**Background**

Flying schools and racing clubs want a ready-to-fly 5-inch FPV racing quadcopter for training, racing and fast filming. Their pilots fly by the live picture from the nose, crash often and repair the craft at the field with hand tools. Beginners also need it to hold its position and to return by itself.

**Goals**

- Each rotor gives 13 N at full throttle, at 30,000 rpm.
- It hovers for 15 minutes on one pack.
- It holds position and returns home by satellite.
- The camera's angle can be set by hand, from level to at least 40° up.
- A knock of 100 N on the tip of an arm or on the nose breaks nothing.
- Against a flat face, the frame's nose strikes before the lens at every camera angle.
- An arm, a motor or a propeller can be replaced by itself.

**Constraints**

- Racing class: at most 250 mm between the axes of opposite motors, with 5-inch propellers.
- It fits a case bay of 340 x 340 x 100 mm with its propellers and pack on.
- Take-off mass is at most 750 g.
- It flies on the clubs' own packs: six-cell lithium polymer, 22.2 V, 1.3 Ah, 95C, 34 mm wide, 38 mm high, 78 mm long, 226 g with plugs, and an XT60 connector.
- It takes the clubs' spare cameras: analogue, 19 x 19 mm, with a 14 mm lens and M2 holes in the sides.
- It works with their 2.4 GHz radios and 5.8 GHz analogue goggles.
- It is used outdoors, from -30 to 85 °C.
- Output is 2,000 a year.

Processes and suppliers are open.

---

Axes: x to the craft's left, y aft, z up from the ground, with the origin midway between the motors.

## What the pack and the thrust allow

1. **Hover power.** The pack holds 22.2 V × 1.3 Ah = 28.9 Wh. Fifteen minutes leaves 115 W, or 5.2 A.
2. **Load cases.** The mass budget is 633 g, or 6.2 N. Full thrust is 4 × 13 = 52 N, 8.4 times the weight. The 226 g pack then presses on its seat with 0.226 × 52 / 0.633 = 19 N. The 100 N knock is the crash case.

## Four discs inside 250 mm

3. **True X.** Motors on a 249 mm diagonal stand 176.1 mm apart on every side, so neighbouring 127 mm discs clear each other by 49 mm. A stretched X, with each arm turned 5° toward the nose or tail, has a side gap of only 249 × sin 40° − 127 = 33 mm, and unequal leverage in pitch and roll.
4. **Pack on top.** Under the belly, the 38 mm pack would need legs over 40 mm long and would take every hard landing. On top, it lies above the blades. It sits aft, from y = 7 to 85, because the speed controller's thick leads arch up ahead of it. That moves the centre of mass about 20 mm aft (estimate).

## Arms that can be replaced

5. **Separate arms.** A one-piece frame is scrap after one broken arm. Here four identical 5 mm arms lie between two 2.5 mm plates. Each butts against a central cross and is held by screws 12 and 38 mm from the centre, and by a board-stack screw between them. Turned over, the same arm serves the other hand.
6. **Material.** The plates are phenolic laminate and the arms glass-epoxy. Both insulate and do not screen the antennas as carbon would. At the arm's 11 × 5 mm neck, full thrust gives 13 N × 73.5 mm / 45.8 mm³ = 21 MPa, which phenolic would bear too. The 100 N knock gives 160 MPa even at the motor's axis, and 100 × 94 / 45.8 = 205 MPa at the very tip, which phenolic would not bear. Glass-epoxy bears about 340 MPa, and makes the four arms about 17 g heavier. At the outer screw hole the knock gives up to 100 × 107 / 45 = 238 MPa if the plates take no share, and the hole's notch effect comes on top. Carbon-epoxy would also bear the knock, but it conducts.
7. **Deck height.** The stack screws end at z = 36.5, under a top plate at z = 40. Aluminium 6061 standoffs and the cage sides set that height. The straps pass under the main plate, so the pack is tied to the main frame.

## A camera that tilts behind a guard

8. **Pivot.** The camera turns on one M2 screw a side. A second screw, 5.5 mm away, runs in an arc slot whose ends stop it at 0 and 45°. Tightening all four holds the angle.
9. **Cage.** Two milled aluminium 7075 sides reach y = −79. The lens rim reaches −78.3 at its worst angle, so the guard leads by 0.7 mm. Under the top plate the sides' brow stands forward at y = −73.5. With the plate's edge it keeps a flat face at least 17 mm from the pivot when the craft strikes nose-down, and the rim swings at 16.3 mm. A brow sloping back to y = −69.5 would come within 14.6 mm, and the rim could touch first from about 27° to 52° nose-down. If one side takes the whole 100 N, its nose bar sees about 100 × 20.5 / 4 / 32.7 = 16 MPa.

## Rotors at 30,000 rpm

10. **Torque.** Ideal power for 13 N through a 127 mm disc is √(13³ / (2 × 1.2 × 0.0127)) = 268 W. At an assumed 55% efficiency the shaft needs 268 / 0.55 / 3,142 = 0.155 N m.

| Each rotor | Needed | Available |
|---|---|---|
| Speed | 30,000 rpm | 1,900 × 22.2 = 42,200 rpm unloaded |
| Torque in bursts | 0.155 N m | 0.2 N m at 40 A |
| Lasting torque | 0.023 N m in hover, at the rear | 0.08 N m at 16 A |

Full thrust is therefore for bursts only.

11. **Motor.** A bought 22 × 7 mm wound stator sits on a 7075 base. The 7075 bell carries fourteen magnets in a mild-steel ring with a 1.08 mm wall. Direct drive needs no reducer.
12. **Bearings.** Two 684 bearings sit with their centres 9.5 mm apart. Thrust pulls the shaft up; a washer and O-ring pass it to the lower bearing, which bears on a land in the base.
13. **Propellers.** Three polycarbonate blades, moulded in two hands. A lock nut holds either hand on the same thread.

## Power and signals

14. **Boards.** A speed controller, 42 mm wide and 63.5 mm long with its lead tongue, and a 37 mm square flight controller share 30.5 mm screw spacing and soft grommets. The pack's burst limit is 95 × 1.3 = 124 A, which empties it in 38 s. The connector and the controller are meant to carry 60 A lasting, which is to be tested.
15. **Wires.** Three 20 AWG wires run along each arm in an ASA cover. Two 12 AWG leads rise through the top plate. A cable tie 12.7 mm wide, under a hole 11.6 mm wide, stops a pull before the solder joints. The XT60 hangs on the right flank, above the blades.
16. **Radio.** Receiver, video transmitter, satellite module, antennas and camera are bought. Both antennas and the satellite module sit at the tail in one soft mount.

## Making 2,000 a year

- **Routed laminate:** phenolic plates and key, glass-epoxy arms. Inside corners suit a small cutter.
- **Milled 7075:** cage sides, with screw holes along straight axes.
- **Turned:** standoffs, motor bases, bells, flux rings and shafts. Bases and bells are then milled; shafts are hardened and ground.
- **Injection moulded:** TPU feet, chin bumper and tail mount; polycarbonate propellers. They need draft, and steel sleeves where screws clamp the TPU.
- **Extruded and sawn ASA:** wire covers.
- **Die-cut EPDM:** battery pad.
- **Etched, reflowed and coated:** both boards.

## Assembly and service

1. Build and balance the rotors; fit them to their motors.
2. Pin the key to the lower plate. Add the main plate, which already carries transmitter and rear standoffs, and drive the centre screw.
3. Slide in the arms and screw them. Add stack screws, motors and feet.
4. Slide the covers over the wires and stick them to the arms. Fit and solder the speed controller; add receiver and capacitor, coat the bare joints, then add the flight controller.
5. Fit cage, camera, front standoffs, chin bumper, tail mount, antennas and satellite module.
6. Lead the XT60 through the top plate and screw the plate down. Add the pad.
7. Check the motors' directions, then fit propellers and pack. Mate the XT60 last.

A propeller comes off with one nut. A rotor lifts out after its foot and one M2.5 screw are removed. An arm takes three frame screws, one stack nut, its motor's screws and the tape under its wire cover; the motor stays on its wires.

## Check against the brief

- **13 N at 30,000 rpm:** to be tested; the torque is there in bursts.
- **15 minutes' hover:** missed, and to be tested. A craft of 615.5 g would just reach it on an empty pack; the glass-epoxy arms and the cage's brow bring the budget to 633 g and cut that to 15 × √((615.5 / 633)³) = 14.4 minutes, and a fifth in reserve leaves 11.5. Will 11.5 minutes do? Fifteen would take a hover on 115 × 0.8 = 92 W. The lighter parts and better rotors for that have still to be worked out, and the model doesn't have them.
- **Position hold and return:** to be tested. The pack hides part of the forward sky from the satellite antenna.
- **Camera angle:** met, 0 to 45°.
- **100 N knock:** to be tested. The arms' necks bear it, at 205 MPa against about 340 MPa, and on the nose the cage bears it; the arms at their outer screw holes and the plates behind both are to be tested.
- **Frame before lens:** met by 17 − 16.3 = 0.7 mm, whether the craft strikes level or nose-down. A round pole can still reach the lens.
- **Separate replacement:** met, with soldering for motors only.
- **250 mm, 5-inch:** met. Play in the screw holes can add 4 × 0.1 mm to the 249 mm, for 249.4 mm; a nominal 250 mm would leave no room for it.
- **Case bay:** met, 303 × 303 × 84 mm.
- **750 g:** met on the 633 g budget. The craft is still to be weighed.
- **Pack, camera and goggles:** met. The seat takes the 34 × 38 × 78 mm pack with its XT60, the cage takes a 19 mm camera with a 14 mm lens and M2 side holes, and the picture goes out on 5.8 GHz.
- **Radio:** not shown. The receiver is on 2.4 GHz, but it must also share the radios' protocol. Which one do the clubs use?
- **−30 to 85 °C:** missed for the whole craft. The pack is good for 0 to 60 °C and the camera for −20 to 60 °C; the rest is to be tested. A hotter pack can catch fire, and hard flying heats it, so a print on the front strap and the handbook allow take-off only with the pack between 0 °C and a limit below 60 °C, still to be set by test. Will that range do?
- **2,000 a year:** met by the processes chosen; not costed.

Other trade-offs:

- With the mass 20 mm aft, the rear rotors carry 61% of it, so a steady level climb ends near 26 / 0.61 = 43 N.
- Blade tips of 0.7 to 1 mm fill the mould but cost some efficiency.
- Boards and motors are open to rain, so both boards are coated against shorts.
- There is no fuse or switch; the plug isolates the craft. A crushed lead could start a fire, so the handbook has the pack unplugged after every crash, and damaged leads replaced before it is plugged in again. A short during the crash itself remains a risk. The model has no answer to it yet: a fuse in the plus lead that passes the 124 A bursts but blows on a short has to be worked out before release.

We can't release the craft until the tests are done, the fuse is settled and the three questions above are answered.

design.py (build123d, millimetres) builds the pieces and their assembly, and ends with product, the parts list, where each made piece names the folder of its shop programs. Its other words: bodies: what moves as one, the first standing still; joins: how the copies of a body hold; joints: a tree, each at 0 in the pose drawn; holds_by: the pair that keeps a setting, or hand, or load; flexible: thin and springy; stops: copies that meet at the end of a range; cables: drawn only; order: each copy with the way it comes from, and how far; show: about six seconds of the product at work; in_place: wound, tied or threaded where it sits; yearly: how many are made in a year; spec: the ratings, loads, sizes and flows of such a product; drives: what moves each axis; balances: it walks, flies, swims or balances. Part 1 of 2:

FILE: design.py
"""5-inch FPV quadcopter on a 249 mm true X. The nose points to -y; the craft's own left is +x."""
import math

from build123d import *


# ---- Fasteners
M3, M3_CLEAR, M2, M2_CLEAR, M25 = 3, 3.2, 2, 2.2, 2.5
BUTTON_HEADS = {M25: (4.7, 1.4, 1.5), M3: (5.7, 1.65, 2)}  # ISO 7380: diameter, height, key
SINK_D = 6.72  # ISO 10642 M3
PRESS_NUT_HOLE = 4.2  # press nut M3
LIMITER_D, LIMITER_H = 4.5, 2  # steel sleeve that carries a screw's clamp through a soft moulding
M2_WASHER, M3_WASHER = (2.2, 5, 0.3), (3.2, 7, 0.5)  # ISO 7089: bore, outside, thickness

# ---- Levels of the frame
ARM_Z, ARM_T, PLATE_T, TOP_Z = 9, 5, 2.5, 40
LOWER_Z = ARM_Z - PLATE_T
MAIN_Z = ARM_Z + ARM_T
DECK_Z = MAIN_Z + PLATE_T
ROOF_Z = TOP_Z + PLATE_T

# ---- Arms. Outlines are corners (x, y, radius).
DIAGONAL = 249  # leaves room under 250 for the play in the screw holes
REACH = DIAGONAL / 2
ROTORS = [(225, 1, 104), (315, -1, 116), (45, 1, 105), (135, -1, 48)]  # heading of the arm, sense (1 anticlockwise), angle of a blade
ARM_HEADINGS = [heading for heading, _, _ in ROTORS]
ARM_HALF, NECK_HALF, ROOT_HALF, ROOT_END = 5, 5.5, 7, 46
KEY_HALF, KEY_REACH, KEY_PLAY = 2.5, 12, 0.1
DOWEL_D, DOWEL_L, DOWEL_X, DOWEL_SEAT, DOWEL_CLEAR = 2, ARM_T + 2 * PLATE_T, 8, 2.05, 2.1  # two ISO 2338 pins, bonded in the key, set both plates to it
ARM_SCREWS = (12, 38)  # from the centre
STACK_PITCH = 30.5  # standard flight stack, M3
STACK_R = STACK_PITCH / math.sqrt(2)
MOTOR_PCD, SHAFT_RELIEF = 16, 7  # standard 16 x 16 motor mount, M3
ARM_TIP = [(-24, -ARM_HALF, 20), (-12, -7, 10), (-6, -10, 3), (0, -7.8, 3), (5.5, -9.9, 2.5), (10.1, -6.9, 2), (16.2, -9.4, 1.5),
           (20.6, -6.3, 1.5), (9.7, 9.3, 2.5), (4.5, 9.5, 2.5), (0, 7.8, 3), (-6, 10, 3), (-12, 7, 10), (-24, ARM_HALF, 20)]  # about the motor's axis

# ---- Plates: the +x half, from nose to tail
CAGE_SCREW_X, CAGE_SCREW_Y, CAGE_HEEL_Y = 12.5, -64, -51.5
FRONT_POST, MID_POST, TAIL_POST = (12.5, -31.5), (9.5, 31.5), (10.5, 81.5)
FRAME_HALF, WAIST_HALF, DECK_HALF, ROOF_HALF, TAIL_HALF, TAIL_END = 16, 22, 14.5, 14, 15, 86
LOBE_HALF, LOBE_END, LOBE_CHAMFER = 7.5, 45, 3
LOWER_NOSE = [(9.3, -69.5, 1.5), (10.8, -70.5, 1.5), (FRAME_HALF, -70.5, 3), (FRAME_HALF, -49, 3), (14, -46, 3), (14, -38, 4), (19.5, -31.5, 2)]
CLAMP_END = 23  # from the centre to the lower plate's tail and to the main plate's nose
LOWER_WINDOW, LOWER_WINDOW_Y = (12, 30), -42  # lightening
LEAD_HOLE_Y, LEAD_HOLE_PLAY = -31, 1.8  # the XT60 passes through it when the top plate comes off
DECK_VENT, DECK_VENT_YS = (13, 7), (53, 74)  # under the transmitter, ahead of the rear strap and behind it
DECK_EDGE = [(DECK_HALF, 44, 6), (13, 48, 6), (13, 75, 4), (TAIL_HALF, 78, 3), (TAIL_HALF, TAIL_END, 3)]
TOP_EDGE = [(4, -61.5, 3), (9.5, -68, 2.5), (FRAME_HALF, -68, 2.5), (FRAME_HALF, -59, 3), (13.5, -54, 6), (13.5, -40, 6), (FRAME_HALF, -35.5, 3),
            (FRAME_HALF, -27, 3), (13, -22, 6), (13, 21, 6), (ROOF_HALF, 25, 6), (ROOF_HALF, 75, 4), (TAIL_HALF, 78, 3), (TAIL_HALF, TAIL_END, 3)]
LOZENGES, LOZENGE = [(3.8, -8), (3.8, 12)], (5, 19)
TOP_WINDOW, TOP_WINDOW_Y = (12, 26), 58
STANDOFF_D, STANDOFF_THREAD = 5, 7
LONG_STANDOFF, SHORT_STANDOFF = TOP_Z - ARM_Z, TOP_Z - DECK_Z

# ---- Camera and cage; outlines are (y, z, radius)
CAMERA_W, CAMERA_DEPTH, CAMERA_THREAD = 19, 12, 3.5  # standard 19 mm micro camera
LENS_D, LENS_REACH, GLASS_D = 14, 15, 9
PIVOT_Y, PIVOT_Z, LOCK_R = -62, 26.5, 5.5
TILT, TILT_RANGE = 20, (0, 45)
CAMERA_BIGHT = (-45, 22)  # the camera's lead hangs slack between the camera plates, for the whole tilt
SIDE_T = 2
SIDE_X = CAMERA_W / 2
CAGE_IN, CAGE_WEB, CAGE_OUT, CAGE_CHAMFER = 9.7, SIDE_X + SIDE_T, 15.5, 0.5
CAGE_SILL, CAGE_RECESS, CAGE_LINTEL = 14.5, 16.2, 35
CAGE_NOSE = PIVOT_Y - LENS_REACH - 2  # ahead of the lens's rim at every tilt; the brow keeps a flat face 17 from the pivot when the nose is down
CAGE_EDGE = [(-73.5, TOP_Z, 1), (CAGE_NOSE, 32.5, 3), (CAGE_NOSE, 19.5, 4), (-70.5, ARM_Z, 1.5), (-48, ARM_Z, 1), (-48, CAGE_SILL, 1.5), (-55, CAGE_SILL, 1.7),
             (-55, TOP_Z, 1.5)]
CAGE_WINDOW = [(-67, CAGE_LINTEL, 2), (-72, 27.5, 3), (-72, 19.5, 3), (-68, CAGE_SILL, 2), (-59, CAGE_SILL, 2), (-59, CAGE_LINTEL, 2)]
SIDE_SCREWS = [(-75.2, 20.5), (-75.2, 27.5)]
SIDE_EDGE = [(CAGE_NOSE + 0.8, 29, 3), (CAGE_NOSE + 0.8, 19.5, 3), (-75, 16.5, 2), (-58, 16.5, 6), (-46, 20, 6), (-36, 22, 3), (-36, 39.7, 1), (-54, 39.7, 1), (-54, 34.7, 1.5),
             (-72.8, 34.7, 2)]

# ---- Mouldings
DRAFT = 1
FOOT_FLOOR, FOOT_PLAY = LIMITER_H, 0.2
FOOT_EDGE = [(2, -10.7, 1), (5.5, -11.7, 2), (10.3, -8.7, 1.5), (16.3, -11.3, 1.5), (23, -6.7, 1.5), (10.7, 11.2, 1.5), (2, 11.2, 1)]
TOE_ROOT = [(11.5, -8.2, 1), (16.3, -10.9, 1.3), (22.5, -6.7, 1.3), (16.5, 1.8, 1)]
TOE_TIP = [(14.8, -9.2, 0.6), (16.3, -10.3, 0.8), (18.8, -8.6, 0.8), (17.2, -6.6, 0.6)]
CHIN_T, CHIN_HALF, CHIN_FRONT, CHIN_BACK, CHIN_TOP = LIMITER_H, 9, -73.5, -69.7, 10.7
CHIN_EDGE = [(CHIN_HALF, CHIN_FRONT, 0.8), (CHIN_HALF, -68, 0.5), (15.5, -68, 3), (17, -58.5, 3), (8, -58.5, 2), (5, -63, 2)]
CHIN_SLOPE = (7, 2.5)  # height at which the lip leans back, and by how much
CHIN_GROOVES, CHIN_PITCH, CHIN_GROOVE = 9, 1.8, (0.8, 0.4)  # ribs down the lip; a groove's width and depth
COVER_FROM, COVER_TO, COVER_W, COVER_H, COVER_WALL, COVER_R = 49, 108, 9, 4.2, 1, 2.2
COVER_FLOOR = 0.8  # closes the cover round its wires, and takes tape over its whole width
COVER_FLUTES, FLUTE_PITCH, FLUTE = 4, 1.1, (0.6, 0.2)  # along its top; width and depth
SLEEVE_D, SLEEVE_PLAY, BULKHEAD_T = 7.9, 0.1, 3
TRAY_Y, TRAY_W, TRAY_Z, TRAY_H, TRAY_FLOOR, TRAY_GRIP = 101, 26, 48, 7, 1.5, 0.2
STRUT_T, STRUT_FRONT, STRUT_BACK = 5.8, 84, 94.6  # two struts rise from the antennas' sockets to the tray
STRUT_EDGE = [(STRUT_FRONT, TOP_Z), (TAIL_END + 1, TOP_Z), (TRAY_Y - TRAY_W / 2, TRAY_Z), (STRUT_BACK + 0.6, TRAY_Z), (STRUT_BACK, DECK_Z), (STRUT_FRONT, DECK_Z)]
GUSSET_X, GUSSET_T, GUSSET_EDGE = 7.8, 3, [(STRUT_BACK - 1, TRAY_Z), (112, TRAY_Z), (STRUT_BACK - 1, 28)]  # behind each strut
GPS_NOTCH, GPS_PORT, GPS_PORT_Y = (6, 4), (9, 5), 100  # ways of the satellite lead
BARB_W, BARB_OVER, BARB_WINDOW = 4.4, 0.7, (5.4, 2.2)  # two barbs over the satellite module's edge
PAD_T = 2
PAD_NOSE = [(5.5, -22, 3), (12, -15, 5)]
PAD_BED = [(12, 24, 1.5), (6, 28.5, 2), (6, 34.5, 2), (12, 39, 3), (12, 77, 3)]
PAD_BAY = [(4.2, -18.8, 2), (8.8, -13.8, 3), (8.8, 20.5, 3)]
PAD_WINDOW = [(6, 45, 3), (6, 71, 3)]

# ---- Motor 2207, 1900 rpm/V; z = 0 on the arm
BASE_T, LUG_D, WEB_R = 3.2, 5.8, 2.5
SHOULDER_D, COLUMN_D, COLUMN_TOP, LAND_D = 12.4, 10.96, 14.5, 7.8
BEARING_BORE, BEARING_D, BEARING_W, BEARING_SPLIT = 4, 9, 4, 5.6  # bearing 684
BALL_D, BALL_PCD = 1.6, 6.5
BEARING_SEAT = BEARING_D - 0.01  # N7, a light press with retaining compound; the land takes the thrust
BEARING_ZS = (1, COLUMN_TOP - BEARING_W)
STATOR_D, STATOR_H, STATOR_BORE, STATOR_Z, TEETH = 22, 7, 11, 6.8, 12
YOKE_D, TOOTH_W, SHOE_T, SLOT_MOUTH = 13.2, 1.8, 0.8, 1.6
COIL_FROM, COIL_TO, COIL_W, COIL_OVER = 6.9, 10, 3.4, 1.4
AIR_GAP, MAGNET_T, MAGNET_H, MAGNET_W, POLES = 0.2, 0.9, 7.5, 3.6, 14  # leaves the ring 1.1 mm of steel, which carries their flux below its knee
MAGNET_Z = STATOR_Z + (STATOR_H - MAGNET_H) / 2
GLUE_GAP = 0.04
SPIGOT_D = STATOR_D + 2 * (AIR_GAP + MAGNET_T)
BELL_D, RING_BORE, RING_Z, RING_H = 26.4, SPIGOT_D + GLUE_GAP, 5, 10.5
RING_TOP = RING_Z + RING_H
SEAT_D, SEAT_Z, HUB_Z, HUB_BORE = 10, 19.5, 15.6, 5.5
BELL_CROWN = [(BELL_D / 2, RING_TOP + 0.7), (12.2, 17.3), (SEAT_D / 2 + 0.5, 19), (SEAT_D / 2, SEAT_Z)]
COMB_T = 0.8
SPIGOT_BORE, POCKET_Z = SPIGOT_D - 2 * COMB_T, MAGNET_Z + MAGNET_H
POCKET_W, POCKET_H = MAGNET_W + 0.06, 2  # the spigot ends in a comb, whose teeth space the magnets
SPIGOT_Z = POCKET_Z - POCKET_H
WINDOW_PAIRS, WINDOW = 4, [(4.4, 0, 1.1), (10.3, -4.2, 1.2), (11.2, 0, 8), (10.3, 4.2, 1.2)]
OVAL_AT, OVAL = 8.3, (5.6, 4)  # an oval window between each two wide ones
SHAFT_D, SHAFT_TOP, THREAD_FROM, THREAD_PITCH = 5, 35, 25, 0.8  # M5 propeller shaft
TIP_BORE, TIP_DEPTH = 2.05, 5
JOURNAL_D = BEARING_BORE - 0.01  # slides, so that the O-ring preloads the bearings and the rotor lifts out
STEP_D, STEP_H, COLLAR_D, PRESS_D = 5.4, 0.3, 7, HUB_BORE + 0.03
ORING_CORD, ORING_GAP, WASHER_T, RETAINER_THREAD = 1, 0.8, 0.5, 4.5
SHAFT_FOOT = BEARING_ZS[0] - ORING_GAP

# ---- Propeller 5 x 5 inches, three blades
BLADES, PROP_HUB_D, PROP_HUB_H, PROP_BORE = 3, 13, 7, 5.05
BLADE = [(3, 10, 16, 0, 3.6, 4.4), (5.5, 10.4, 20, 0, 3.7, 3.8), (8, 11.3, 26, 0, 3.9, 2.8), (12, 13.2, 29, -0.1, 4.2, 2.2), (17, 15, 31, -0.2, 4.3, 1.9),
         (25, 15.2, 30, -0.6, 4.4, 1.65), (35, 13.3, 27, -1.2, 4.5, 1.4), (45, 10.7, 24, -1.8, 4.6, 1.15), (54, 7.7, 21, -2.5, 4.6, 1), (60, 5, 19, -3.3, 4.6, 0.9),
         (63.3, 2.6, 18, -4, 4.6, 0.7)]  # radius, chord, pitch angle, sweep, height, thickness; the first rows flare into the hub
AEROFOIL = [(-0.5, 0), (-0.38, 0.5), (-0.18, 0.88), (0.15, 1), (0.36, 0.88), (0.46, 0.55), (0.5, 0)]  # place along the chord, share of the thickness
BLADE_EDGE, CAMBER = 0.3, 0.035
PROP_NUT = (10.5, 1, 8, 4.8, 7.4, 7.2)  # flange and its height, flats and their height, collar and its height

# ---- Boards and units
BOARD_T, BOARD_HOLE = 1.6, 4
GROMMET_D, GROMMET_SHORT, GROMMET_LONG = 6, 2.1, 3.3  # as the stack nuts squeeze them
PRESS_NUT_H = 1.5
ESC_Z = DECK_Z + PRESS_NUT_H + GROMMET_SHORT
FC_Z = ESC_Z + BOARD_T + 2 * GROMMET_LONG
ESC_W, ESC_L = 42, 56
ESC_QUARTER = [(ESC_W / 2, 18, 1), (20, 19.5, 1), (20, ESC_L / 2, 1.5)]
ESC_TONGUE = [(8, -35.5, 2), (8, -ESC_L / 2, 1)]  # carries the battery leads
PHASE_PADS, PHASE_PAD_Y, PHASE_HOLE = (5.8, 11.6, 17.4), 26.5, 1.3
SUPPLY_PAD, SUPPLY_HOLE, CAPACITOR_PAD, CAPACITOR_HOLE = (3, -32), 2.9, (2.5, 26.4), 0.9
FC_W, FC_R = 37, 3
ESC_SOCKET = (-21, 0)  # mouths of the JST SH sockets
FC_SOCKETS = {"esc": (-FC_W / 2, 5.7), "usb": (-FC_W / 2, -6), "camera": (6, -FC_W / 2), "gps": (-5, FC_W / 2), "vtx": (5.5, FC_W / 2),
              "receiver": (-6, FC_W / 2), "digital video": (FC_W / 2, 4.5), "spare": (FC_W / 2, -5.5)}
SOCKET_AXIS = 1.5
VTX_W, VTX_H, VTX_BOARD, VTX_PITCH, VTX_Y, VTX_LIFT = 27, 4.8, 1.2, 20, 63.5, 3  # standard 20 x 20 mount, M2
RECEIVER, RECEIVER_AT = (10, 11, 3), (-9.7, 41)
CAPACITOR_D, CAPACITOR_L, CAPACITOR_Y = 10, 20, 29
GPS_W, GPS_T, PATCH_W, PATCH_T = 22, 3.5, 20, 4
ANTENNA_AT, ANTENNA_YAW, ANTENNA_RISE = (5.5, 86, 20.5), 15, 12  # the video antenna; the radio's mirrors it
ANTENNA = [(3.1, -4, 8), (3.8, 8, 9.5), (2, 9.5, 31), (3.6, 31, 46)]  # ferrule, collar, stalk, radiator: diameter, from, to
ANTENNA_BORE, ANTENNA_SEAT, SEAT_DEPTH = 2.9, 4, 2  # a closed socket squeezes the ferrule, and the collar stops in its mouth

# ---- Battery
BATTERY_W, BATTERY_H, CELLS = 34, 38, 6
BATTERY_FRONT, BATTERY_REAR, BATTERY_R, BATTERY_NOSE_R = 7, 85, 2.5, 8
BATTERY_Z = ROOF_Z + PAD_T
BATTERY_TOP = BATTERY_Z + BATTERY_H
WRAP_T, WRAP_MOUTH = 0.8, [(13, BATTERY_Z + 3.5, 1.5), (11.5, BATTERY_Z + 25, 9)]  # the shrink wrap leaves an arch of the end cap bare
STRAP_W, STRAP_T, FRONT_STRAP_Y, REAR_STRAP_Y = 13, 1.2, 29, 57
PLUG_W, PLUG_L, PLUG_BEVEL, PLUG_POLES = 8, 15.6, 2.6, 7.2  # XT60
SOCKET_H, PLUG_GRIP, PLUG_NOSE, PLUG_WALL, PLUG_FIT, BOOT_D, BOOT_H = 16, 8, 7.5, 0.8, 0.02, 5.4, 4
# The XT60 hangs high on the right flank, outside the straps and above the blades; the pack's leads and balance plug lie under the rear strap
PLUG_X, PLUG_Y, PLUG_Z, PLUG_RISE = -(BATTERY_W + PLUG_W) / 2 - STRAP_T - 0.3, 20, 56, 15
PACK_LEAD_ZS = (61.5, 66.5)
BALANCE_PLUG, BALANCE_Z = (4, 19, 7), 69.5  # JST XH
LEAD_D, LEAD_X, LOOP_Y, LOOP_Z, LOOP_R = 4.4, 2.7, -21, 36.5, 13.5  # two leads of 12 AWG rise from the speed controller and arch through the top plate
LEAD_SLEEVE_D, LEAD_SLEEVE_ARC = 5.3, (-12, 44)
TIE_W, TIE_T, TIE_HEAD = 2.5, 1, (3.6, 5, 4.7)  # cable tie 2.5 x 100

UP = (Align.CENTER, Align.CENTER, Align.MIN)
DOWN = (Align.CENTER, Align.CENTER, Align.MAX)


def polar(r, degrees, across=0):
    """The point r out along a heading, and across to its left."""
    c, s = math.cos(math.radians(degrees)), math.sin(math.radians(degrees))
    return r * c - across * s, r * s + across * c


def pair(x, y):
    return [(x, y), (-x, y)]


def symmetric(half):
    return half + [(-x, y, r) for x, y, r in reversed(half)]


def outline(corners):
    """A face through corners (x, y, radius)."""
    with BuildSketch() as sketch:
        with BuildLine():
            FilletPolyline(*[c[:2] for c in corners], radius=[c[2] for c in corners], close=True)
        make_face()
    face = sketch.sketch.face()
    return face if face.normal_at().Z > 0 else -face


def section(points):
    """A half section through points (r, z), to be revolved about z."""
    with BuildSketch(Plane.XZ) as sketch:
        Polygon(*points, align=None)
    return sketch.sketch


def lobe(heading):
    """The corners of a plate round an arm's root, anticlockwise."""
    shoulder, end = LOBE_END - 2 * LOBE_CHAMFER, LOBE_HALF - LOBE_CHAMFER
    return [(*polar(r, heading, w), 3) for r, w in ((shoulder, -LOBE_HALF), (LOBE_END, -end), (LOBE_END, end), (shoulder, LOBE_HALF))]


def plug_corners(grow=0, radius=0):
    """The XT60 outline; its bevelled end, the minus pole, is toward -y."""
    w, l, b = PLUG_W / 2 + grow, PLUG_L / 2 + grow, PLUG_BEVEL + 0.6 * grow
    return symmetric([(w - b, -l, radius), (w, -l + b, radius), (w, l, radius)])


LOBE_SIDE = LOBE_HALF * math.sqrt(2)
WAIST = [*lobe(-45), (WAIST_HALF, LOBE_SIDE - WAIST_HALF, 4), (WAIST_HALF, WAIST_HALF - LOBE_SIDE, 4), *lobe(45)]
ARM_HOLES = [polar(r, heading) for heading in ARM_HEADINGS for r in ARM_SCREWS]
CORE_HOLE, DOWEL_HOLES = (0, 0), pair(DOWEL_X, 0)
CLAMP_HOLES = [*ARM_HOLES, CORE_HOLE]
STACK_HOLES = [polar(STACK_R, heading) for heading in ARM_HEADINGS]
MOTOR_HOLES = [polar(MOTOR_PCD / 2, angle) for angle in (45, -45, 135, -135)]
VTX_HOLES = [(x * VTX_PITCH / 2, VTX_Y + y * VTX_PITCH / 2) for x in (1, -1) for y in (1, -1)]
NOSE_HOLES, BAY_HOLES = pair(CAGE_SCREW_X, CAGE_SCREW_Y) + pair(*FRONT_POST), pair(*MID_POST) + pair(*TAIL_POST)


def make_arm():
    point = (KEY_HALF + KEY_PLAY) * math.sqrt(2)
    root = [(ROOT_END + 5, NECK_HALF, 10), (ROOT_END, ROOT_HALF, 6), (point + ROOT_HALF, ROOT_HALF, 2)]
    with BuildPart() as arm:
        with BuildSketch():
            add(outline([*root, (point, 0, 1.6), *[(x, -y, r) for x, y, r in reversed(root)], *[(REACH + x, y, r) for x, y, r in ARM_TIP]]))
            with Locations(*[(r, 0) for r in (*ARM_SCREWS, STACK_R)], *[(REACH + x, y) for x, y in MOTOR_HOLES]):
                Circle(M3_CLEAR / 2, mode=Mode.SUBTRACT)
            with Locations((REACH, 0)):
                Circle(SHAFT_RELIEF / 2, mode=Mode.SUBTRACT)
        extrude(amount=ARM_T)
    return arm.part


def make_arm_key():
    """The cross that the four arm roots butt against. Pinned and screwed between the plates, it holds them apart while an arm goes in"""
    quarter = [(KEY_REACH, -KEY_HALF, 1), (KEY_REACH, KEY_HALF, 1), (KEY_HALF, KEY_HALF, 1.3)]
    with BuildPart() as key:
        extrude(outline([(*polar(x, turn, y), r) for turn in range(0, 360, 90) for x, y, r in quarter]), ARM_T)
        with Locations(CORE_HOLE):
            Hole(M3_CLEAR / 2)
        with Locations(*DOWEL_HOLES):
            Hole(DOWEL_SEAT / 2)
    return key.part


def make_lower_plate():
    half = [*LOWER_NOSE, *WAIST[1:], (CLAMP_END - LOBE_SIDE, CLAMP_END, 4)]
    with BuildPart() as plate:
        with BuildSketch():
            add(outline(symmetric(half)))
            with Locations(*CLAMP_HOLES, *STACK_HOLES, *pair(*FRONT_POST), *pair(CAGE_SCREW_X, CAGE_SCREW_Y), *pair(CAGE_SCREW_X, CAGE_HEEL_Y)):
                Circle(M3_CLEAR / 2, mode=Mode.SUBTRACT)
            with Locations(*DOWEL_HOLES):
                Circle(DOWEL_CLEAR / 2, mode=Mode.SUBTRACT)
            with Locations((0, LOWER_WINDOW_Y)):
                RectangleRounded(*LOWER_WINDOW, 3, mode=Mode.SUBTRACT)
        extrude(amount=PLATE_T)
    return plate.part


def make_main_plate():
    half = [(CLAMP_END - LOBE_SIDE, -CLAMP_END, 4), *WAIST, (DECK_HALF, DECK_HALF + LOBE_SIDE, 1.2), *DECK_EDGE]
    with BuildPart() as plate:
        with BuildSketch():
            add(outline(symmetric(half)))
            with Locations(*CLAMP_HOLES, *STACK_HOLES):
                Circle(PRESS_NUT_HOLE / 2, mode=Mode.SUBTRACT)
            with Locations(*DOWEL_HOLES):
                Circle(DOWEL_CLEAR / 2, mode=Mode.SUBTRACT)
            with Locations(*pair(*TAIL_POST)):
                Circle(M3_CLEAR / 2, mode=Mode.SUBTRACT)
            with Locations(*VTX_HOLES):
                Circle(M2_CLEAR / 2, mode=Mode.SUBTRACT)
            with Locations(*[(0, y) for y in DECK_VENT_YS]):
                RectangleRounded(*DECK_VENT, 2, mode=Mode.SUBTRACT)
        extrude(amount=PLATE_T)
        with Locations(*[Location((x, y, 0), (180, 0, 0)) for x, y in pair(*MID_POST)]):  # flush under the front strap
            CounterSinkHole(M3_CLEAR / 2, SINK_D / 2, counter_sink_angle=90)
    return plate.part


def make_top_plate():
    w, l = LOZENGE[0] / 2, LOZENGE[1] / 2
    with BuildPart() as plate:
        with BuildSketch():
            add(outline(symmetric(TOP_EDGE)))
            with Locations(*NOSE_HOLES):
                Circle(M3_CLEAR / 2, mode=Mode.SUBTRACT)
            with Locations((0, LEAD_HOLE_Y)):
                add(outline(plug_corners(LEAD_HOLE_PLAY, 2)), mode=Mode.SUBTRACT)
            with Locations(*[p for place in LOZENGES for p in pair(*place)]):
                add(outline([(0, -l, 1.1), (w, -l / 3, 3), (w, l / 3, 3), (0, l, 1.1), (-w, l / 3, 3), (-w, -l / 3, 3)]), mode=Mode.SUBTRACT)
            with Locations((0, TOP_WINDOW_Y)):
                RectangleRounded(*TOP_WINDOW, 3, mode=Mode.SUBTRACT)
        extrude(amount=PLATE_T)
        with Locations(*[(x, y, PLATE_T) for x, y in BAY_HOLES]):  # flush under the battery
            CounterSinkHole(M3_CLEAR / 2, SINK_D / 2, counter_sink_angle=90)
    return plate.part


def make_camera_plate():
    """Drawn flat: its x and y are the craft's y and z."""
    low, high = TILT_RANGE
    with BuildPart() as plate:
        with BuildSketch():
            add(outline(SIDE_EDGE))
            with Locations((PIVOT_Y, PIVOT_Z), *SIDE_SCREWS):
                Circle(M2_CLEAR / 2, mode=Mode.SUBTRACT)
            SlotArc(CenterArc((PIVOT_Y, PIVOT_Z), LOCK_R, -90 - high + 1, high - low - 2, mode=Mode.PRIVATE), M2_CLEAR, mode=Mode.SUBTRACT)
        extrude(amount=SIDE_T)
    return plate.part


def make_left_cage_side():
    with BuildPart() as cage:
        with BuildSketch(Plane.YZ.offset(CAGE_IN)):
            add(outline(CAGE_EDGE))
            add(outline(CAGE_WINDOW), mode=Mode.SUBTRACT)
        extrude(amount=CAGE_OUT - CAGE_IN)
        chamfer(cage.faces().sort_by(Axis.X)[-1].edges(), CAGE_CHAMFER)
        with Locations((CAGE_WEB, PIVOT_Y, CAGE_RECESS)):  # the camera plate lies in this recess
            Box(SIDE_T, 40, CAGE_LINTEL - CAGE_RECESS, align=(Align.MAX, Align.CENTER, Align.MIN), mode=Mode.SUBTRACT)
        with Locations(*[Location((CAGE_OUT, y, z), (0, 90, 0)) for y, z in SIDE_SCREWS]):
            Hole(M2 / 2)
        with Locations((CAGE_SCREW_X, CAGE_SCREW_Y, TOP_Z)):
            Hole(M3 / 2)
        with Locations((CAGE_SCREW_X, CAGE_HEEL_Y, TOP_Z)):
            Hole(M3 / 2)
    return cage.part


def make_right_cage_side():
    with BuildPart() as cage:
        add(make_left_cage_side())
        mirror(about=Plane.YZ, mode=Mode.REPLACE)
    return cage.part


def make_standoff(length):
    with BuildPart() as post:
        Cylinder(STANDOFF_D / 2, length, align=UP)
        chamfer(post.edges().filter_by(GeomType.CIRCLE), 0.2)
        with Locations((0, 0, length), Location((0, 0, 0), (180, 0, 0))):
            Cylinder(M3 / 2, STANDOFF_THREAD, align=DOWN, mode=Mode.SUBTRACT)
            Cylinder(1.25, STANDOFF_THREAD + 2, align=DOWN, mode=Mode.SUBTRACT)
    return post.part


def make_long_standoff():
    return make_standoff(LONG_STANDOFF)


def make_short_standoff():
    return make_standoff(SHORT_STANDOFF)


# ---- Mouldings
def make_foot_cw():
    """For the arms of the clockwise rotors; its origin is on the motor's axis, under the arm."""
    with BuildPart() as foot:
        with BuildSketch(Plane.XY.offset(-FOOT_FLOOR)):
            add(outline(FOOT_EDGE))
        extrude(amount=FOOT_FLOOR + ARM_T, taper=DRAFT)
        with BuildSketch(Plane.XY.offset(ARM_T)):
            add(outline([(x, y, r if x > -10 else 0) for x, y, r in ARM_TIP]))
            offset(amount=FOOT_PLAY)
        extrude(amount=-ARM_T, taper=DRAFT, mode=Mode.SUBTRACT)
        loft([Plane.XY.offset(-FOOT_FLOOR) * outline(TOE_ROOT), Plane.XY.offset(-ARM_Z) * outline(TOE_TIP)])
        with Locations(*MOTOR_HOLES[:2]):
            Hole(LIMITER_D / 2)
    return foot.part


def make_foot_ccw():
    with BuildPart() as foot:
        add(make_foot_cw())
        mirror(about=Plane.XZ, mode=Mode.REPLACE)
    return foot.part


def make_chin_bumper():
    floor = LOWER_Z - CHIN_T
    with BuildPart() as chin:
        with BuildSketch(Plane.XY.offset(floor)):
            add(outline(symmetric(CHIN_EDGE)))
            with Locations(*pair(CAGE_SCREW_X, CAGE_SCREW_Y)):
                Circle(LIMITER_D / 2, mode=Mode.SUBTRACT)
        extrude(amount=CHIN_T)
        with BuildSketch(Plane.XY.offset(LOWER_Z)):
            with Locations((0, (CHIN_FRONT + CHIN_BACK) / 2)):
                RectangleRounded(2 * CHIN_HALF, CHIN_BACK - CHIN_FRONT, 0.8)
        extrude(amount=CHIN_TOP - LOWER_Z, taper=DRAFT)
        with BuildSketch(Plane.YZ):
            Polygon((CHIN_FRONT, CHIN_SLOPE[0]), (CHIN_FRONT + CHIN_SLOPE[1], CHIN_TOP), (CHIN_FRONT, CHIN_TOP), align=None)
        extrude(amount=CHIN_HALF, both=True, mode=Mode.SUBTRACT)
        with BuildSketch(Plane((0, CHIN_FRONT, CHIN_SLOPE[0]), x_dir=(1, 0, 0), z_dir=(0, CHIN_SLOPE[1], CHIN_TOP - CHIN_SLOPE[0]))):
            with GridLocations(CHIN_PITCH, 0, CHIN_GROOVES, 1):
                Polygon((CHIN_GROOVE[0], -CHIN_GROOVE[1]), (0, CHIN_GROOVE[1]), (-CHIN_GROOVE[0], -CHIN_GROOVE[1]), align=None)
        extrude(amount=CHIN_TOP, both=True, mode=Mode.SUBTRACT)
    return chin.part


def cover_corners():
    """The profile's outside, and the way of the three wires in it."""
    half, (wide, deep) = COVER_W / 2, FLUTE
    flutes = [((COVER_FLUTES - 1) / 2 - k) * FLUTE_PITCH for k in range(COVER_FLUTES)]
    top = [corner for y in flutes for corner in ((y + wide / 2, COVER_H, 0), (y, COVER_H - deep, 0), (y - wide / 2, COVER_H, 0))]
    return ([(half, 0, 0.3), (half, COVER_H, COVER_R), *top, (-half, COVER_H, COVER_R), (-half, 0, 0.3)],
            symmetric([(half - COVER_WALL, COVER_FLOOR, 0.5), (half - COVER_WALL, COVER_H - COVER_WALL, COVER_R - COVER_WALL)]))


def make_wire_cover():
    outside, inside = cover_corners()
    with BuildPart() as cover:
        with BuildSketch(Plane.YZ):
            add(outline(outside))
            add(outline(inside), mode=Mode.SUBTRACT)
        extrude(amount=COVER_TO - COVER_FROM)
    return cover.part


def antenna_plane(side):
    """z runs out along the whip, from the tail end of the plates."""
    x, y = polar(math.cos(math.radians(ANTENNA_RISE)), 90 - side * ANTENNA_YAW)
    return Plane((side * ANTENNA_AT[0], *ANTENNA_AT[1:]), x_dir=(-y, x, 0), z_dir=(x, y, math.sin(math.radians(ANTENNA_RISE))))


def tail_gussets():
    with BuildPart(mode=Mode.PRIVATE) as gussets:
        with BuildSketch(Plane.XY.offset(TRAY_Z)):
            with Locations(*pair(GUSSET_X, TRAY_Y)):
                Rectangle(GUSSET_T, 2 * TRAY_W)
        extrude(amount=-TRAY_W, taper=DRAFT / 2)
        with BuildSketch(Plane.YZ):
            Polygon(*GUSSET_EDGE, align=None)
        extrude(amount=TRAY_W, both=True, mode=Mode.INTERSECT)
    return gussets.part


def tail_strut(side):
    """Round an antenna's socket, and up to the tray"""
    half, high = STRUT_T / 2, TRAY_Z
    top = half + high * math.tan(math.radians(0.6 * DRAFT))
    with BuildPart(mode=Mode.PRIVATE) as strut:
        with BuildSketch(antenna_plane(side)):
            with BuildLine():
                flanks = Polyline((half, 0), (top, high), (-top, high), (-half, 0))
                ThreePointArc(flanks @ 1, (0, -half), flanks @ 0)
            make_face()
        extrude(amount=TRAY_W, both=True)
        with BuildSketch(Plane.YZ):
            Polygon(*STRUT_EDGE, align=None)
        extrude(amount=TRAY_W, both=True, mode=Mode.INTERSECT)
    return strut.part


def make_tail_moulding():
    with BuildPart() as mount:
        with BuildSketch(Plane.XY.offset(TOP_Z)):
            with Locations(*pair(*TAIL_POST)):
                Circle(SLEEVE_D / 2)
            with Locations((0, TAIL_END - BULKHEAD_T / 2 - 0.3)):
                Rectangle(2 * TAIL_POST[0] - 1, BULKHEAD_T)
        extrude(amount=-SHORT_STANDOFF, taper=0.6 * DRAFT)
        add([tail_gussets(), tail_strut(1), tail_strut(-1)])
        with BuildSketch(Plane.XY.offset(TRAY_Z)):
            with Locations((0, TRAY_Y)):
                Rectangle(TRAY_W, TRAY_W)
        extrude(amount=TRAY_H, taper=DRAFT)
        with BuildSketch(Plane.XY.offset(TRAY_Z + TRAY_FLOOR)):
            with Locations((0, TRAY_Y)):
                RectangleRounded(GPS_W - TRAY_GRIP, GPS_W - TRAY_GRIP, 1)
        extrude(amount=TRAY_H, taper=-0.6 * DRAFT, mode=Mode.SUBTRACT)
        with BuildSketch(Plane.XY.offset(TRAY_Z)):
            with Locations((0, GPS_PORT_Y)):
                RectangleRounded(*GPS_PORT, 1)
        extrude(amount=TRAY_FLOOR, mode=Mode.SUBTRACT)
        add(gps_notch(), mode=Mode.SUBTRACT)
        with BuildSketch(Plane.YZ.shift_origin((0, TRAY_Y, BARB_Z))):
            wall, tip = GPS_W / 2 + 0.5, GPS_W / 2 - BARB_OVER
            Polygon((tip, 0), (wall, 0), (wall, 1.8), (GPS_W / 2, 1.8), (tip, 0.5), align=None)
            mirror(about=Plane.YZ)
        extrude(amount=BARB_W / 2, both=True)
        add(barb_windows(), mode=Mode.SUBTRACT)
        with Locations(*[(x, y, DECK_Z) for x, y in pair(*TAIL_POST)]):
            Cylinder((STANDOFF_D + SLEEVE_PLAY) / 2, SHORT_STANDOFF, align=UP, mode=Mode.SUBTRACT)
    return mount.part


def make_tail_mount():
    """Each socket has a bore for the ferrule and a seat for its collar"""
    _, start, seat = ANTENNA[0]
    with BuildPart() as mount:
        add(make_tail_moulding())
        with Locations(*[antenna_plane(side).offset(seat + SEAT_DEPTH).location for side in (1, -1)]):
            CounterBoreHole(ANTENNA_BORE / 2, ANTENNA_SEAT / 2, SEAT_DEPTH, SEAT_DEPTH + seat - start + 1)
    return mount.part


def gps_notch():
    with BuildPart(mode=Mode.PRIVATE) as notch:
        with BuildSketch(Plane.XY.offset(TOP_Z - GPS_NOTCH[1])):
            with Locations((0, TAIL_END - BULKHEAD_T / 2 - 0.3)):
                Rectangle(GPS_NOTCH[0], BULKHEAD_T + 1)
        extrude(amount=GPS_NOTCH[1], taper=-4)
    return notch.part


def barb_windows():
    """The mould reaches through these to the barbs' undersides."""
    with BuildPart(mode=Mode.PRIVATE) as windows:
        with BuildSketch(Plane.XY.offset(TRAY_Z)):
            with Locations(*[(0, TRAY_Y + side * (GPS_W / 2 + 0.3 - BARB_WINDOW[1] / 2)) for side in (1, -1)]):
                Rectangle(*BARB_WINDOW)
        extrude(amount=BARB_Z - TRAY_Z, taper=3 * DRAFT)
    return windows.part


PAD_EDGE, PAD_WINDOWS = symmetric([*PAD_NOSE, *PAD_BED]), [symmetric(PAD_BAY), symmetric(PAD_WINDOW)]


def make_battery_pad():
    """The bed under the battery, and a rim that runs forward from it along both edges of the plate."""
    with BuildPart() as pad:
        with BuildSketch():
            add(outline(PAD_EDGE))
            add([outline(window) for window in PAD_WINDOWS], mode=Mode.SUBTRACT)
        extrude(amount=PAD_T)
    return pad.part


def blade_points(row):
    """(y, z) along the camber line from trailing to leading edge, each with the blade's half height there."""
    _, chord, angle, sweep, height, thick = row
    points = []
    for along, full in AEROFOIL:
        y, z = polar(along * chord, angle, CAMBER * chord * (1 - 4 * along ** 2))
        points.append((sweep + y, height + z, (BLADE_EDGE + full * (thick / math.cos(math.radians(angle)) - BLADE_EDGE)) / 2))
    return points


def make_propeller_ccw():
    with BuildPart() as blade:
        for row in BLADE:
            with BuildSketch(Plane.YZ.offset(row[0])):
                with BuildLine():
                    back = Spline(*[(y, z + h) for y, z, h in blade_points(row)])
                    face = Spline(*[(y, z - h) for y, z, h in blade_points(row)])
                    Line(back @ 0, face @ 0)
                    Line(back @ 1, face @ 1)
                make_face()
        loft()
    with BuildPart() as propeller:
        with BuildSketch():
            Circle(PROP_HUB_D / 2)
        extrude(amount=PROP_HUB_H, taper=DRAFT)
        with PolarLocations(0, BLADES):
            add(blade.part)
        with BuildSketch():
            Circle(PROP_BORE / 2)
        extrude(amount=PROP_HUB_H, taper=-0.8 * DRAFT, mode=Mode.SUBTRACT)
    return propeller.part


def make_propeller_cw():
    with BuildPart() as propeller:
        add(make_propeller_ccw())
        mirror(about=Plane.XZ, mode=Mode.REPLACE)
    return propeller.part


# ---- Motor
def base_foot():
    """Four lugs on a hub, with the leads' way between them."""
    with BuildSketch() as foot:
        Circle(SHOULDER_D / 2 + 0.5)
        for angle in (45, -45):
            SlotCenterToCenter(MOTOR_PCD, LUG_D, rotation=angle)
        fillet(foot.vertices().filter_by(lambda v: Vector(v).length < MOTOR_PCD / 2), WEB_R)
    return foot.sketch


def make_motor_base():
    seat, land, lead = BEARING_SEAT / 2, LAND_D / 2, 0.3
    lower, upper = BEARING_ZS[0] + BEARING_W, BEARING_ZS[1]
    with BuildPart() as base:
        extrude(base_foot(), BASE_T)
        revolve(section([(0, BASE_T), (SHOULDER_D / 2, BASE_T), (SHOULDER_D / 2, STATOR_Z), (COLUMN_D / 2, STATOR_Z), (COLUMN_D / 2, COLUMN_TOP - lead),
                         (COLUMN_D / 2 - lead, COLUMN_TOP), (0, COLUMN_TOP)]), Axis.Z)
        revolve(section([(0, 0), (seat + lead, 0), (seat, lead), (seat, lower), (land, lower), (land, upper), (seat, upper), (seat, COLUMN_TOP - lead),
                         (seat + lead, COLUMN_TOP), (0, COLUMN_TOP)]), Axis.Z, mode=Mode.SUBTRACT)
        with Locations(*MOTOR_HOLES):
            Hole(M3 / 2)
    return base.part


def make_stator_core():
    with BuildPart() as core:
        with BuildSketch():
            Circle(STATOR_D / 2)
            Circle(STATOR_D / 2 - SHOE_T, mode=Mode.SUBTRACT)
            with PolarLocations(STATOR_D / 2, TEETH, 180 / TEETH):
                Rectangle(3 * SHOE_T, SLOT_MOUTH, mode=Mode.SUBTRACT)
            with PolarLocations(0, TEETH):
                Rectangle(STATOR_D / 2 - SHOE_T / 2, TOOTH_W, align=(Align.MIN, Align.CENTER))
            Circle(YOKE_D / 2)
            Circle(STATOR_BORE / 2, mode=Mode.SUBTRACT)
        extrude(amount=STATOR_H)
    return core.part


def make_stator_winding():
    """Twelve coils and the ring of links that joins them in three phases."""
    with BuildPart() as coil:
        with BuildSketch(Plane.YZ.offset(COIL_FROM)):
            with Locations((0, STATOR_H / 2)):
                RectangleRounded(COIL_W, STATOR_H + 2 * COIL_OVER, 1.3)
                Rectangle(TOOTH_W, STATOR_H, mode=Mode.SUBTRACT)
        extrude(amount=COIL_TO - COIL_FROM)
    with BuildPart() as winding:
        with BuildSketch(Plane.XY.offset(-COIL_OVER - 0.4)):
            Circle(COIL_FROM + 1.4)
            Circle(COIL_FROM + 0.3, mode=Mode.SUBTRACT)
        extrude(amount=0.8)
        with PolarLocations(0, TEETH):
            add(coil.part)
    return winding.part


def make_bell():
    bore, lead = HUB_BORE / 2, 0.3
    with BuildPart() as bell:
        revolve(section([(SPIGOT_BORE / 2, SPIGOT_Z), (SPIGOT_BORE / 2, HUB_Z), (bore + lead, HUB_Z), (bore, HUB_Z + lead), (bore, SEAT_Z), *BELL_CROWN[::-1],
                         (BELL_D / 2, RING_TOP), (SPIGOT_D / 2, RING_TOP), (SPIGOT_D / 2, SPIGOT_Z + lead), (SPIGOT_D / 2 - lead, SPIGOT_Z)]), Axis.Z)
        with BuildSketch(Plane.XY.offset(HUB_Z)):
            with PolarLocations(0, WINDOW_PAIRS):
                add(outline(WINDOW))
            with PolarLocations(OVAL_AT, WINDOW_PAIRS, 180 / WINDOW_PAIRS):
                SlotOverall(*OVAL)
        extrude(amount=SEAT_Z - HUB_Z, mode=Mode.SUBTRACT)
        with BuildSketch(Plane.XY.offset(SPIGOT_Z)):
            with PolarLocations(SPIGOT_BORE / 2, POLES):
                Rectangle(3 * COMB_T, POCKET_W)
        extrude(amount=POCKET_H, mode=Mode.SUBTRACT)
    return bell.part


def make_flux_ring():
    """Its skirt runs on below the magnets, and takes the putty with which the rotor is balanced."""
    with BuildPart() as ring:
        Cylinder(BELL_D / 2, RING_H, align=UP)
        Hole(RING_BORE / 2)
    return ring.part


def make_magnet():
    inner = STATOR_D / 2 + AIR_GAP
    with BuildPart() as magnet:
        with BuildSketch():
            Circle(inner + MAGNET_T)
            Circle(inner, mode=Mode.SUBTRACT)
            Rectangle(BELL_D, MAGNET_W, align=(Align.MIN, Align.CENTER), mode=Mode.INTERSECT)
        extrude(amount=MAGNET_H)
    return magnet.part


def shaft_profile(stock=0):
    """(r, z) from the tip down; stock is left on the two seats for grinding."""
    journal, seat, shaft, lead = JOURNAL_D / 2 + stock, PRESS_D / 2 + stock, SHAFT_D / 2, 0.25
    return [(shaft - 0.5, SHAFT_TOP), (shaft, SHAFT_TOP - 0.5), (shaft, SEAT_Z - 0.2 - lead), (seat, SEAT_Z - 0.2 - 3 * lead), (seat, HUB_Z), (COLLAR_D / 2, HUB_Z),
            (COLLAR_D / 2, COLUMN_TOP + STEP_H), (STEP_D / 2, COLUMN_TOP + STEP_H), (STEP_D / 2, COLUMN_TOP), (journal, COLUMN_TOP), (journal, SHAFT_FOOT + lead),
            (journal - lead, SHAFT_FOOT)]


def make_motor_shaft():
    with BuildPart() as shaft:
        revolve(section([(0, SHAFT_TOP), *shaft_profile(), (0, SHAFT_FOOT)]), Axis.Z)
        with Locations((0, 0, SHAFT_FOOT)):
            Cylinder(M25 / 2, RETAINER_THREAD, align=UP, mode=Mode.SUBTRACT)
            Cylinder(2.05 / 2, RETAINER_THREAD + 1.5, align=UP, mode=Mode.SUBTRACT)
        with Locations((0, 0, SHAFT_TOP)):
            Hole(TIP_BORE / 2, TIP_DEPTH)
    return shaft.part


# ---- Boards, bare
def make_speed_controller():
    with BuildPart() as board:
        with BuildSketch():
            add(outline(symmetric([*ESC_TONGUE, *[(x, -y, r) for x, y, r in reversed(ESC_QUARTER)], *ESC_QUARTER])))
            with Locations(*STACK_HOLES):
                Circle(BOARD_HOLE / 2, mode=Mode.SUBTRACT)
            for places, d in (([p for x in PHASE_PADS for y in (PHASE_PAD_Y, -PHASE_PAD_Y) for p in pair(x, y)], PHASE_HOLE),
                              (pair(*SUPPLY_PAD), SUPPLY_HOLE), (pair(*CAPACITOR_PAD), CAPACITOR_HOLE)):  # plated, for the wires
                with Locations(*places):
                    Circle(d / 2, mode=Mode.SUBTRACT)
        extrude(amount=BOARD_T)
    return board.part


def make_flight_controller():
    with BuildPart() as board:
        with BuildSketch():
            RectangleRounded(FC_W, FC_W, FC_R)
            with Locations(*STACK_HOLES):
                Circle(BOARD_HOLE / 2, mode=Mode.SUBTRACT)
        extrude(amount=BOARD_T)
    return board.part


# ---- Bought units
def make_camera():
    """The lens looks along -y; the origin is on the tilt axis."""
    with BuildPart() as camera:
        Box(CAMERA_W, CAMERA_DEPTH, CAMERA_W)
        fillet(camera.edges().filter_by(Axis.Y), 1.5)
        with BuildSketch(Plane.XY):
            front = CAMERA_DEPTH / 2
            Polygon((0, -front), (8, -front), (7.5, -front - 1.5), (6, -front - 1.5), (6, -front - 3.5), (LENS_D / 2, -front - 4), (LENS_D / 2, 0.6 - LENS_REACH),
                    (LENS_D / 2 - 0.6, -LENS_REACH), (LENS_D / 2 - 1.3, -LENS_REACH), (GLASS_D / 2, 0.8 - LENS_REACH), (GLASS_D / 2, 2 - LENS_REACH), (0, 2 - LENS_REACH),
                    align=None)
        revolve(axis=Axis.Y)
        with Locations(*[Location((side * SIDE_X, 0, z), (0, side * 90, 0)) for side in (1, -1) for z in (0, -LOCK_R)]):
            Cylinder(M2 / 2, CAMERA_THREAD, align=DOWN, mode=Mode.SUBTRACT)
    return camera.part


def make_lens_glass():
    with BuildPart() as glass:
        with BuildSketch():
            with BuildLine():
                rim = Polyline((0, -LENS_REACH), (0, 2 - LENS_REACH), (GLASS_D / 2, 2 - LENS_REACH), (GLASS_D / 2, 1 - LENS_REACH))
                TangentArc(rim @ 0, rim @ 1, tangent=(1, 0))
            make_face()
        revolve(axis=Axis.Y)
    return glass.part


def make_video_transmitter():
    """Board and shield can."""
    with BuildPart() as unit:
        with BuildSketch():
            RectangleRounded(VTX_W, VTX_W, 2)
            with GridLocations(VTX_PITCH, VTX_PITCH, 2, 2):
                Circle(M2_CLEAR / 2, mode=Mode.SUBTRACT)
        extrude(amount=VTX_BOARD)
        with BuildSketch():
            RectangleRounded(VTX_W - 2, 13, 1)
            RectangleRounded(13, VTX_W - 2, 1)
        extrude(amount=VTX_H)
    return unit.part


def make_block(x, y, z, radius):
    with BuildPart() as block:
        with BuildSketch():
            RectangleRounded(x, y, radius)
        extrude(amount=z)
    return block.part


def make_capacitor():
    with BuildPart() as can:
        Cylinder(CAPACITOR_D / 2, CAPACITOR_L, align=UP)
        fillet(can.edges().filter_by(GeomType.CIRCLE), 0.6)
    return can.part


def make_antenna():
    with BuildPart() as whip:
        for d, start, end in ANTENNA:
            with Locations((0, 0, start)):
                Cylinder(d / 2, end - start, align=UP)
        fillet(whip.edges().sort_by(Axis.Z)[-1], 1.5)
    return whip.part


def make_battery():
    with BuildPart() as pack:
        with BuildSketch(Plane.YZ):
            add(outline([(BATTERY_REAR, BATTERY_Z, 3), (BATTERY_REAR, BATTERY_TOP, 3), (BATTERY_FRONT, BATTERY_TOP, BATTERY_NOSE_R), (BATTERY_FRONT, BATTERY_Z, 3)]))
        extrude(amount=BATTERY_W / 2, both=True)
        fillet([e for side in pack.faces().filter_by(Axis.X) for e in side.edges()], BATTERY_R)
        with BuildSketch(Plane.XZ.offset(-BATTERY_REAR)):  # the seams between the cells
            with Locations(*[p for k in range(1, CELLS) for p in pair(BATTERY_W / 2, BATTERY_Z + k * BATTERY_H / CELLS)]):
                RegularPolygon(0.7, 4)
        extrude(amount=BATTERY_REAR - FRONT_STRAP_Y, mode=Mode.SUBTRACT)
        with BuildSketch(Plane.XZ.offset(-BATTERY_FRONT)):
            add(outline(symmetric(WRAP_MOUTH)))
        extrude(amount=-WRAP_T, mode=Mode.SUBTRACT)
    return pack.part


def make_battery_socket():
    """XT60 male, with the boots of its two leads"""
    with BuildPart() as socket:
        extrude(outline(plug_corners(0, 1.1)), SOCKET_H)
        extrude(Plane.XY.offset(SOCKET_H) * outline(plug_corners(-PLUG_WALL, 0.4)), -PLUG_NOSE, mode=Mode.SUBTRACT)
        with GridLocations(0, PLUG_POLES, 1, 2):
            Cylinder(BOOT_D / 2, BOOT_H, align=DOWN)
    return socket.part


def make_battery_plug():
    """XT60 female, with the boots of its two leads"""
    with BuildPart() as plug:
        extrude(outline(plug_corners(0, 1.1)), PLUG_GRIP)
        extrude(outline(plug_corners(PLUG_FIT - PLUG_WALL, 0.4)), -PLUG_NOSE)
        with GridLocations(0, PLUG_POLES, 1, 2):
            Cylinder(BOOT_D / 2, PLUG_GRIP + BOOT_H, align=UP)
    return plug.part

def make_lead_sleeve():
    """Shrunk on a battery lead where it passes the top plate's edge; the origin is the centre of the lead's loop."""
    with BuildPart() as sleeve:
        with BuildSketch():
            with Locations((0, -LOOP_R)):
                Circle(LEAD_SLEEVE_D / 2)
                Circle(LEAD_D / 2 + 0.05, mode=Mode.SUBTRACT)
        revolve(axis=-Axis.X, revolution_arc=LEAD_SLEEVE_ARC[1] - LEAD_SLEEVE_ARC[0])
    return sleeve.part


def make_lead_tie():
    """Wider than the hole above it, it stops a pull on the leads before their solder joints"""
    with BuildPart() as tie:
        with BuildSketch():
            SlotCenterToCenter(2 * LEAD_X, LEAD_SLEEVE_D + 2 * TIE_T)
            SlotCenterToCenter(2 * LEAD_X, LEAD_SLEEVE_D, mode=Mode.SUBTRACT)
        extrude(amount=TIE_W / 2, both=True)
        with Locations((-LEAD_X - LEAD_SLEEVE_D / 2 - TIE_HEAD[0] / 2 - 0.1, 0)):
            Box(*TIE_HEAD)
    return tie.part


def make_strap(start, corners):
    """A band drawn tight round corners (x, z, radius)."""
    with BuildPart() as strap:
        with BuildSketch(Plane.XZ.offset(-start)):
            add(outline(corners))
            offset(amount=STRAP_T)
            add(outline(corners), mode=Mode.SUBTRACT)
        extrude(amount=-STRAP_W)
    return strap.part


def strap_side(deck):
    """From the main plate's edge up the left flank."""
    return [(deck + 0.05, MAIN_Z, 0.1), (BATTERY_W / 2, BATTERY_Z + BATTERY_R - 0.5, BATTERY_R), (BATTERY_W / 2, BATTERY_TOP, BATTERY_R)]


def make_front_strap():
    return make_strap(FRONT_STRAP_Y, symmetric(strap_side(DECK_HALF)))


def make_rear_strap():
    """On the right it also holds the pack's leads and its balance plug"""
    left, out = strap_side(DECK_EDGE[1][0]), -BATTERY_W / 2 - LEAD_D - 0.1
    return make_strap(REAR_STRAP_Y, [*left, (0.6 - BATTERY_W / 2, BATTERY_TOP, BATTERY_R), (out, BALANCE_Z + BALANCE_PLUG[2], 0.5),
                                     (out, PACK_LEAD_ZS[0] - LEAD_D / 2, 2), (-left[0][0], MAIN_Z, 0.1)])


# ---- Standard parts
def make_grommet():
    """Its origin is on the board's face, on the side of the short flange."""
    with BuildPart() as grommet:
        revolve(section([(M3 / 2 + 0.05, -GROMMET_SHORT), (GROMMET_D / 2, -GROMMET_SHORT), (GROMMET_D / 2, 0), (BOARD_HOLE / 2, 0), (BOARD_HOLE / 2, BOARD_T),
                         (GROMMET_D / 2, BOARD_T), (GROMMET_D / 2, BOARD_T + GROMMET_LONG), (M3 / 2 + 0.05, BOARD_T + GROMMET_LONG)]), Axis.Z)
    return grommet.part


def key_socket(key, top, depth):
    with BuildPart(mode=Mode.PRIVATE) as socket:
        with BuildSketch(Plane.XY.offset(top)):
            RegularPolygon(key / 2, 6, major_radius=False)
        extrude(amount=-depth)
    return socket.part


def make_button_screw(d, length):
    head, high, key = BUTTON_HEADS[d]
    with BuildPart() as screw:
        with BuildSketch(Plane.XZ):
            with BuildLine():
                shank = Polyline((0.65 * key, high), (0, high), (0, -length), (d / 2, -length), (d / 2, 0), (head / 2, 0), (head / 2, 0.15 * high))
                RadiusArc(shank @ 1, shank @ 0, -0.55 * head)
            make_face()
        revolve(axis=Axis.Z)
        add(key_socket(key, high, 0.65 * high), mode=Mode.SUBTRACT)
    return screw.part


def make_cap_screw(length):
    with BuildPart() as screw:
        Cylinder(3.8 / 2, M2, align=UP)
        Cylinder(M2 / 2, length, align=DOWN)
        add(key_socket(1.5, M2, 1), mode=Mode.SUBTRACT)
    return screw.part


def make_countersunk_screw(length):
    with BuildPart() as screw:
        revolve(section([(0, 0), (SINK_D / 2, 0), (M3 / 2, (M3 - SINK_D) / 2), (M3 / 2, -length), (0, -length)]), Axis.Z)
        add(key_socket(2, 0, 1.1), mode=Mode.SUBTRACT)
    return screw.part


def make_nut(d, flats, high, collar=0, total=0, flange=0, flange_t=0):
    with BuildPart() as nut:
        with BuildSketch():
            RegularPolygon(flats / 2, 6, major_radius=False)
        extrude(amount=high)
        if collar:
            Cylinder(collar / 2, total, align=UP)
            fillet(nut.faces().sort_by(Axis.Z)[-1].edges(), 0.12 * collar)
        if flange:
            Cylinder(flange / 2, flange_t, align=UP)
        Hole(d / 2)
    return nut.part


def make_dowel():
    with BuildPart() as pin:
        Cylinder(DOWEL_D / 2, DOWEL_L, align=UP)
        chamfer(pin.edges().filter_by(GeomType.CIRCLE), 0.2)
    return pin.part


def make_press_nut():
    with BuildPart() as nut:
        Cylinder(6.3 / 2, PRESS_NUT_H, align=UP)
        Cylinder(PRESS_NUT_HOLE / 2, 0.9, align=DOWN)
        Hole(M3 / 2)
    return nut.part


def make_ring(bore, outside, high):
    with BuildPart() as ring:
        Cylinder(outside / 2, high, align=UP)
        Hole(bore / 2)
    return ring.part


def make_bearing_inner():
    with BuildPart() as ring:
        add(make_ring(BEARING_BORE, BEARING_SPLIT, BEARING_W))
        with Locations((0, 0, BEARING_W / 2)):
            Torus(BALL_PCD / 2, BALL_D / 2 + 0.02, mode=Mode.SUBTRACT)
    return ring.part


def make_bearing_outer():
    shield, recess = BEARING_D / 2 - 0.8, 0.3
    bore = BEARING_SPLIT / 2 + 0.05
    with BuildPart() as ring:
        revolve(section([(BEARING_D / 2, 0), (BEARING_D / 2, BEARING_W), (shield, BEARING_W), (shield, BEARING_W - recess), (bore, BEARING_W - recess), (bore, recess),
                         (shield, recess), (shield, 0)]), Axis.Z)
        with Locations((0, 0, BEARING_W / 2)):
            Torus(BALL_PCD / 2, BALL_D / 2)
    return ring.part


def make_o_ring():
    with BuildPart() as ring:
        Torus((BEARING_BORE + ORING_CORD) / 2, ORING_CORD / 2)
    return ring.part


# ---- Places
FLIP = Rot(180, 0, 0)
MOTORS = [Rot(0, 0, heading) * Pos(REACH, 0, MAIN_Z) for heading in ARM_HEADINGS]
SPINNERS = [Pos(*polar(REACH, heading), MAIN_Z) * Rot(0, 0, blade + sense * 3.5) for heading, sense, blade in ROTORS]
CAMERA = Pos(0, PIVOT_Y, PIVOT_Z) * Rot(-TILT, 0, 0)
VTX_Z = DECK_Z + VTX_LIFT
GPS_Z = TRAY_Z + TRAY_FLOOR
BARB_Z = GPS_Z + GPS_T + 0.1
XT60 = Pos(PLUG_X, PLUG_Y, PLUG_Z) * Rot(PLUG_RISE - 90, 0, 0) * Rot(0, 0, 180)

if __name__ == "__main__":
    arm, foot_cw, foot_ccw, cover, side_plate = make_arm(), make_foot_cw(), make_foot_ccw(), make_wire_cover(), make_camera_plate()
    long_post, short_post, press_nut, grommet, antenna = make_long_standoff(), make_short_standoff(), make_press_nut(), make_grommet(), make_antenna()
    base, core, winding, bell, flux_ring = make_motor_base(), make_stator_core(), make_stator_winding(), make_bell(), make_flux_ring()
    magnet, shaft, o_ring, washer = make_magnet(), make_motor_shaft(), make_o_ring(), make_ring(2.7, 6, WASHER_T)
    inner, outer = make_bearing_inner(), make_bearing_outer()
    prop_cw, prop_ccw = make_propeller_cw(), make_propeller_ccw()
    prop_nut = make_nut(SHAFT_D, *PROP_NUT[2:], *PROP_NUT[:2])
    stack_nut, small_nut, spacer = make_nut(M3, 5.5, 2.4, 5.2, 4), make_nut(M2, 4, 1.6, 3.8, 2.2), make_ring(M2_CLEAR, 4, VTX_LIFT)
    limiter, arm_washer, camera_washer, lead_sleeve = make_ring(M3_CLEAR, LIMITER_D, LIMITER_H), make_ring(*M3_WASHER), make_ring(*M2_WASHER), make_lead_sleeve()
    camera_sides = [CAMERA * Location((side * CAGE_WEB, 0, z), (0, side * 90, 0)) for side in (1, -1) for z in (0, -LOCK_R)]
    button = {length: make_button_screw(M3, length) for length in (8, 10, 12, 30)}
    top_screw, retainer, sunk, cap5, cap10 = make_button_screw(M3, 6), make_button_screw(M25, 4), make_countersunk_screw(8), make_cap_screw(5), make_cap_screw(10)
    dowel, senses = make_dowel(), [sense for _, sense, _ in ROTORS]
    assembly = Compound(children=[
        Pos(0, 0, LOWER_Z) * make_lower_plate(),  # Lower plate-1
        Pos(0, 0, MAIN_Z) * make_main_plate(),  # Main plate-1
        Pos(0, 0, TOP_Z) * make_top_plate(),  # Top plate-1
        Pos(0, 0, ARM_Z) * make_arm_key(),  # Arm key-1
        *[Pos(x, y, LOWER_Z) * dowel for x, y in DOWEL_HOLES],  # Key dowel
        *[Rot(0, 0, heading) * (Pos(0, 0, MAIN_Z) * FLIP if sense > 0 else Pos(0, 0, ARM_Z)) * arm for heading, sense, _ in ROTORS],  # Arm
        *[Pos(x, y, DECK_Z) * press_nut for x, y in CLAMP_HOLES + STACK_HOLES],  # Press nut
        *[Pos(x, y, LOWER_Z) * FLIP * arm_washer for x, y in CLAMP_HOLES],  # Arm washer
        *[Pos(x, y, LOWER_Z - M3_WASHER[2]) * FLIP * button[12] for x, y in CLAMP_HOLES],  # Arm screw with thread lock
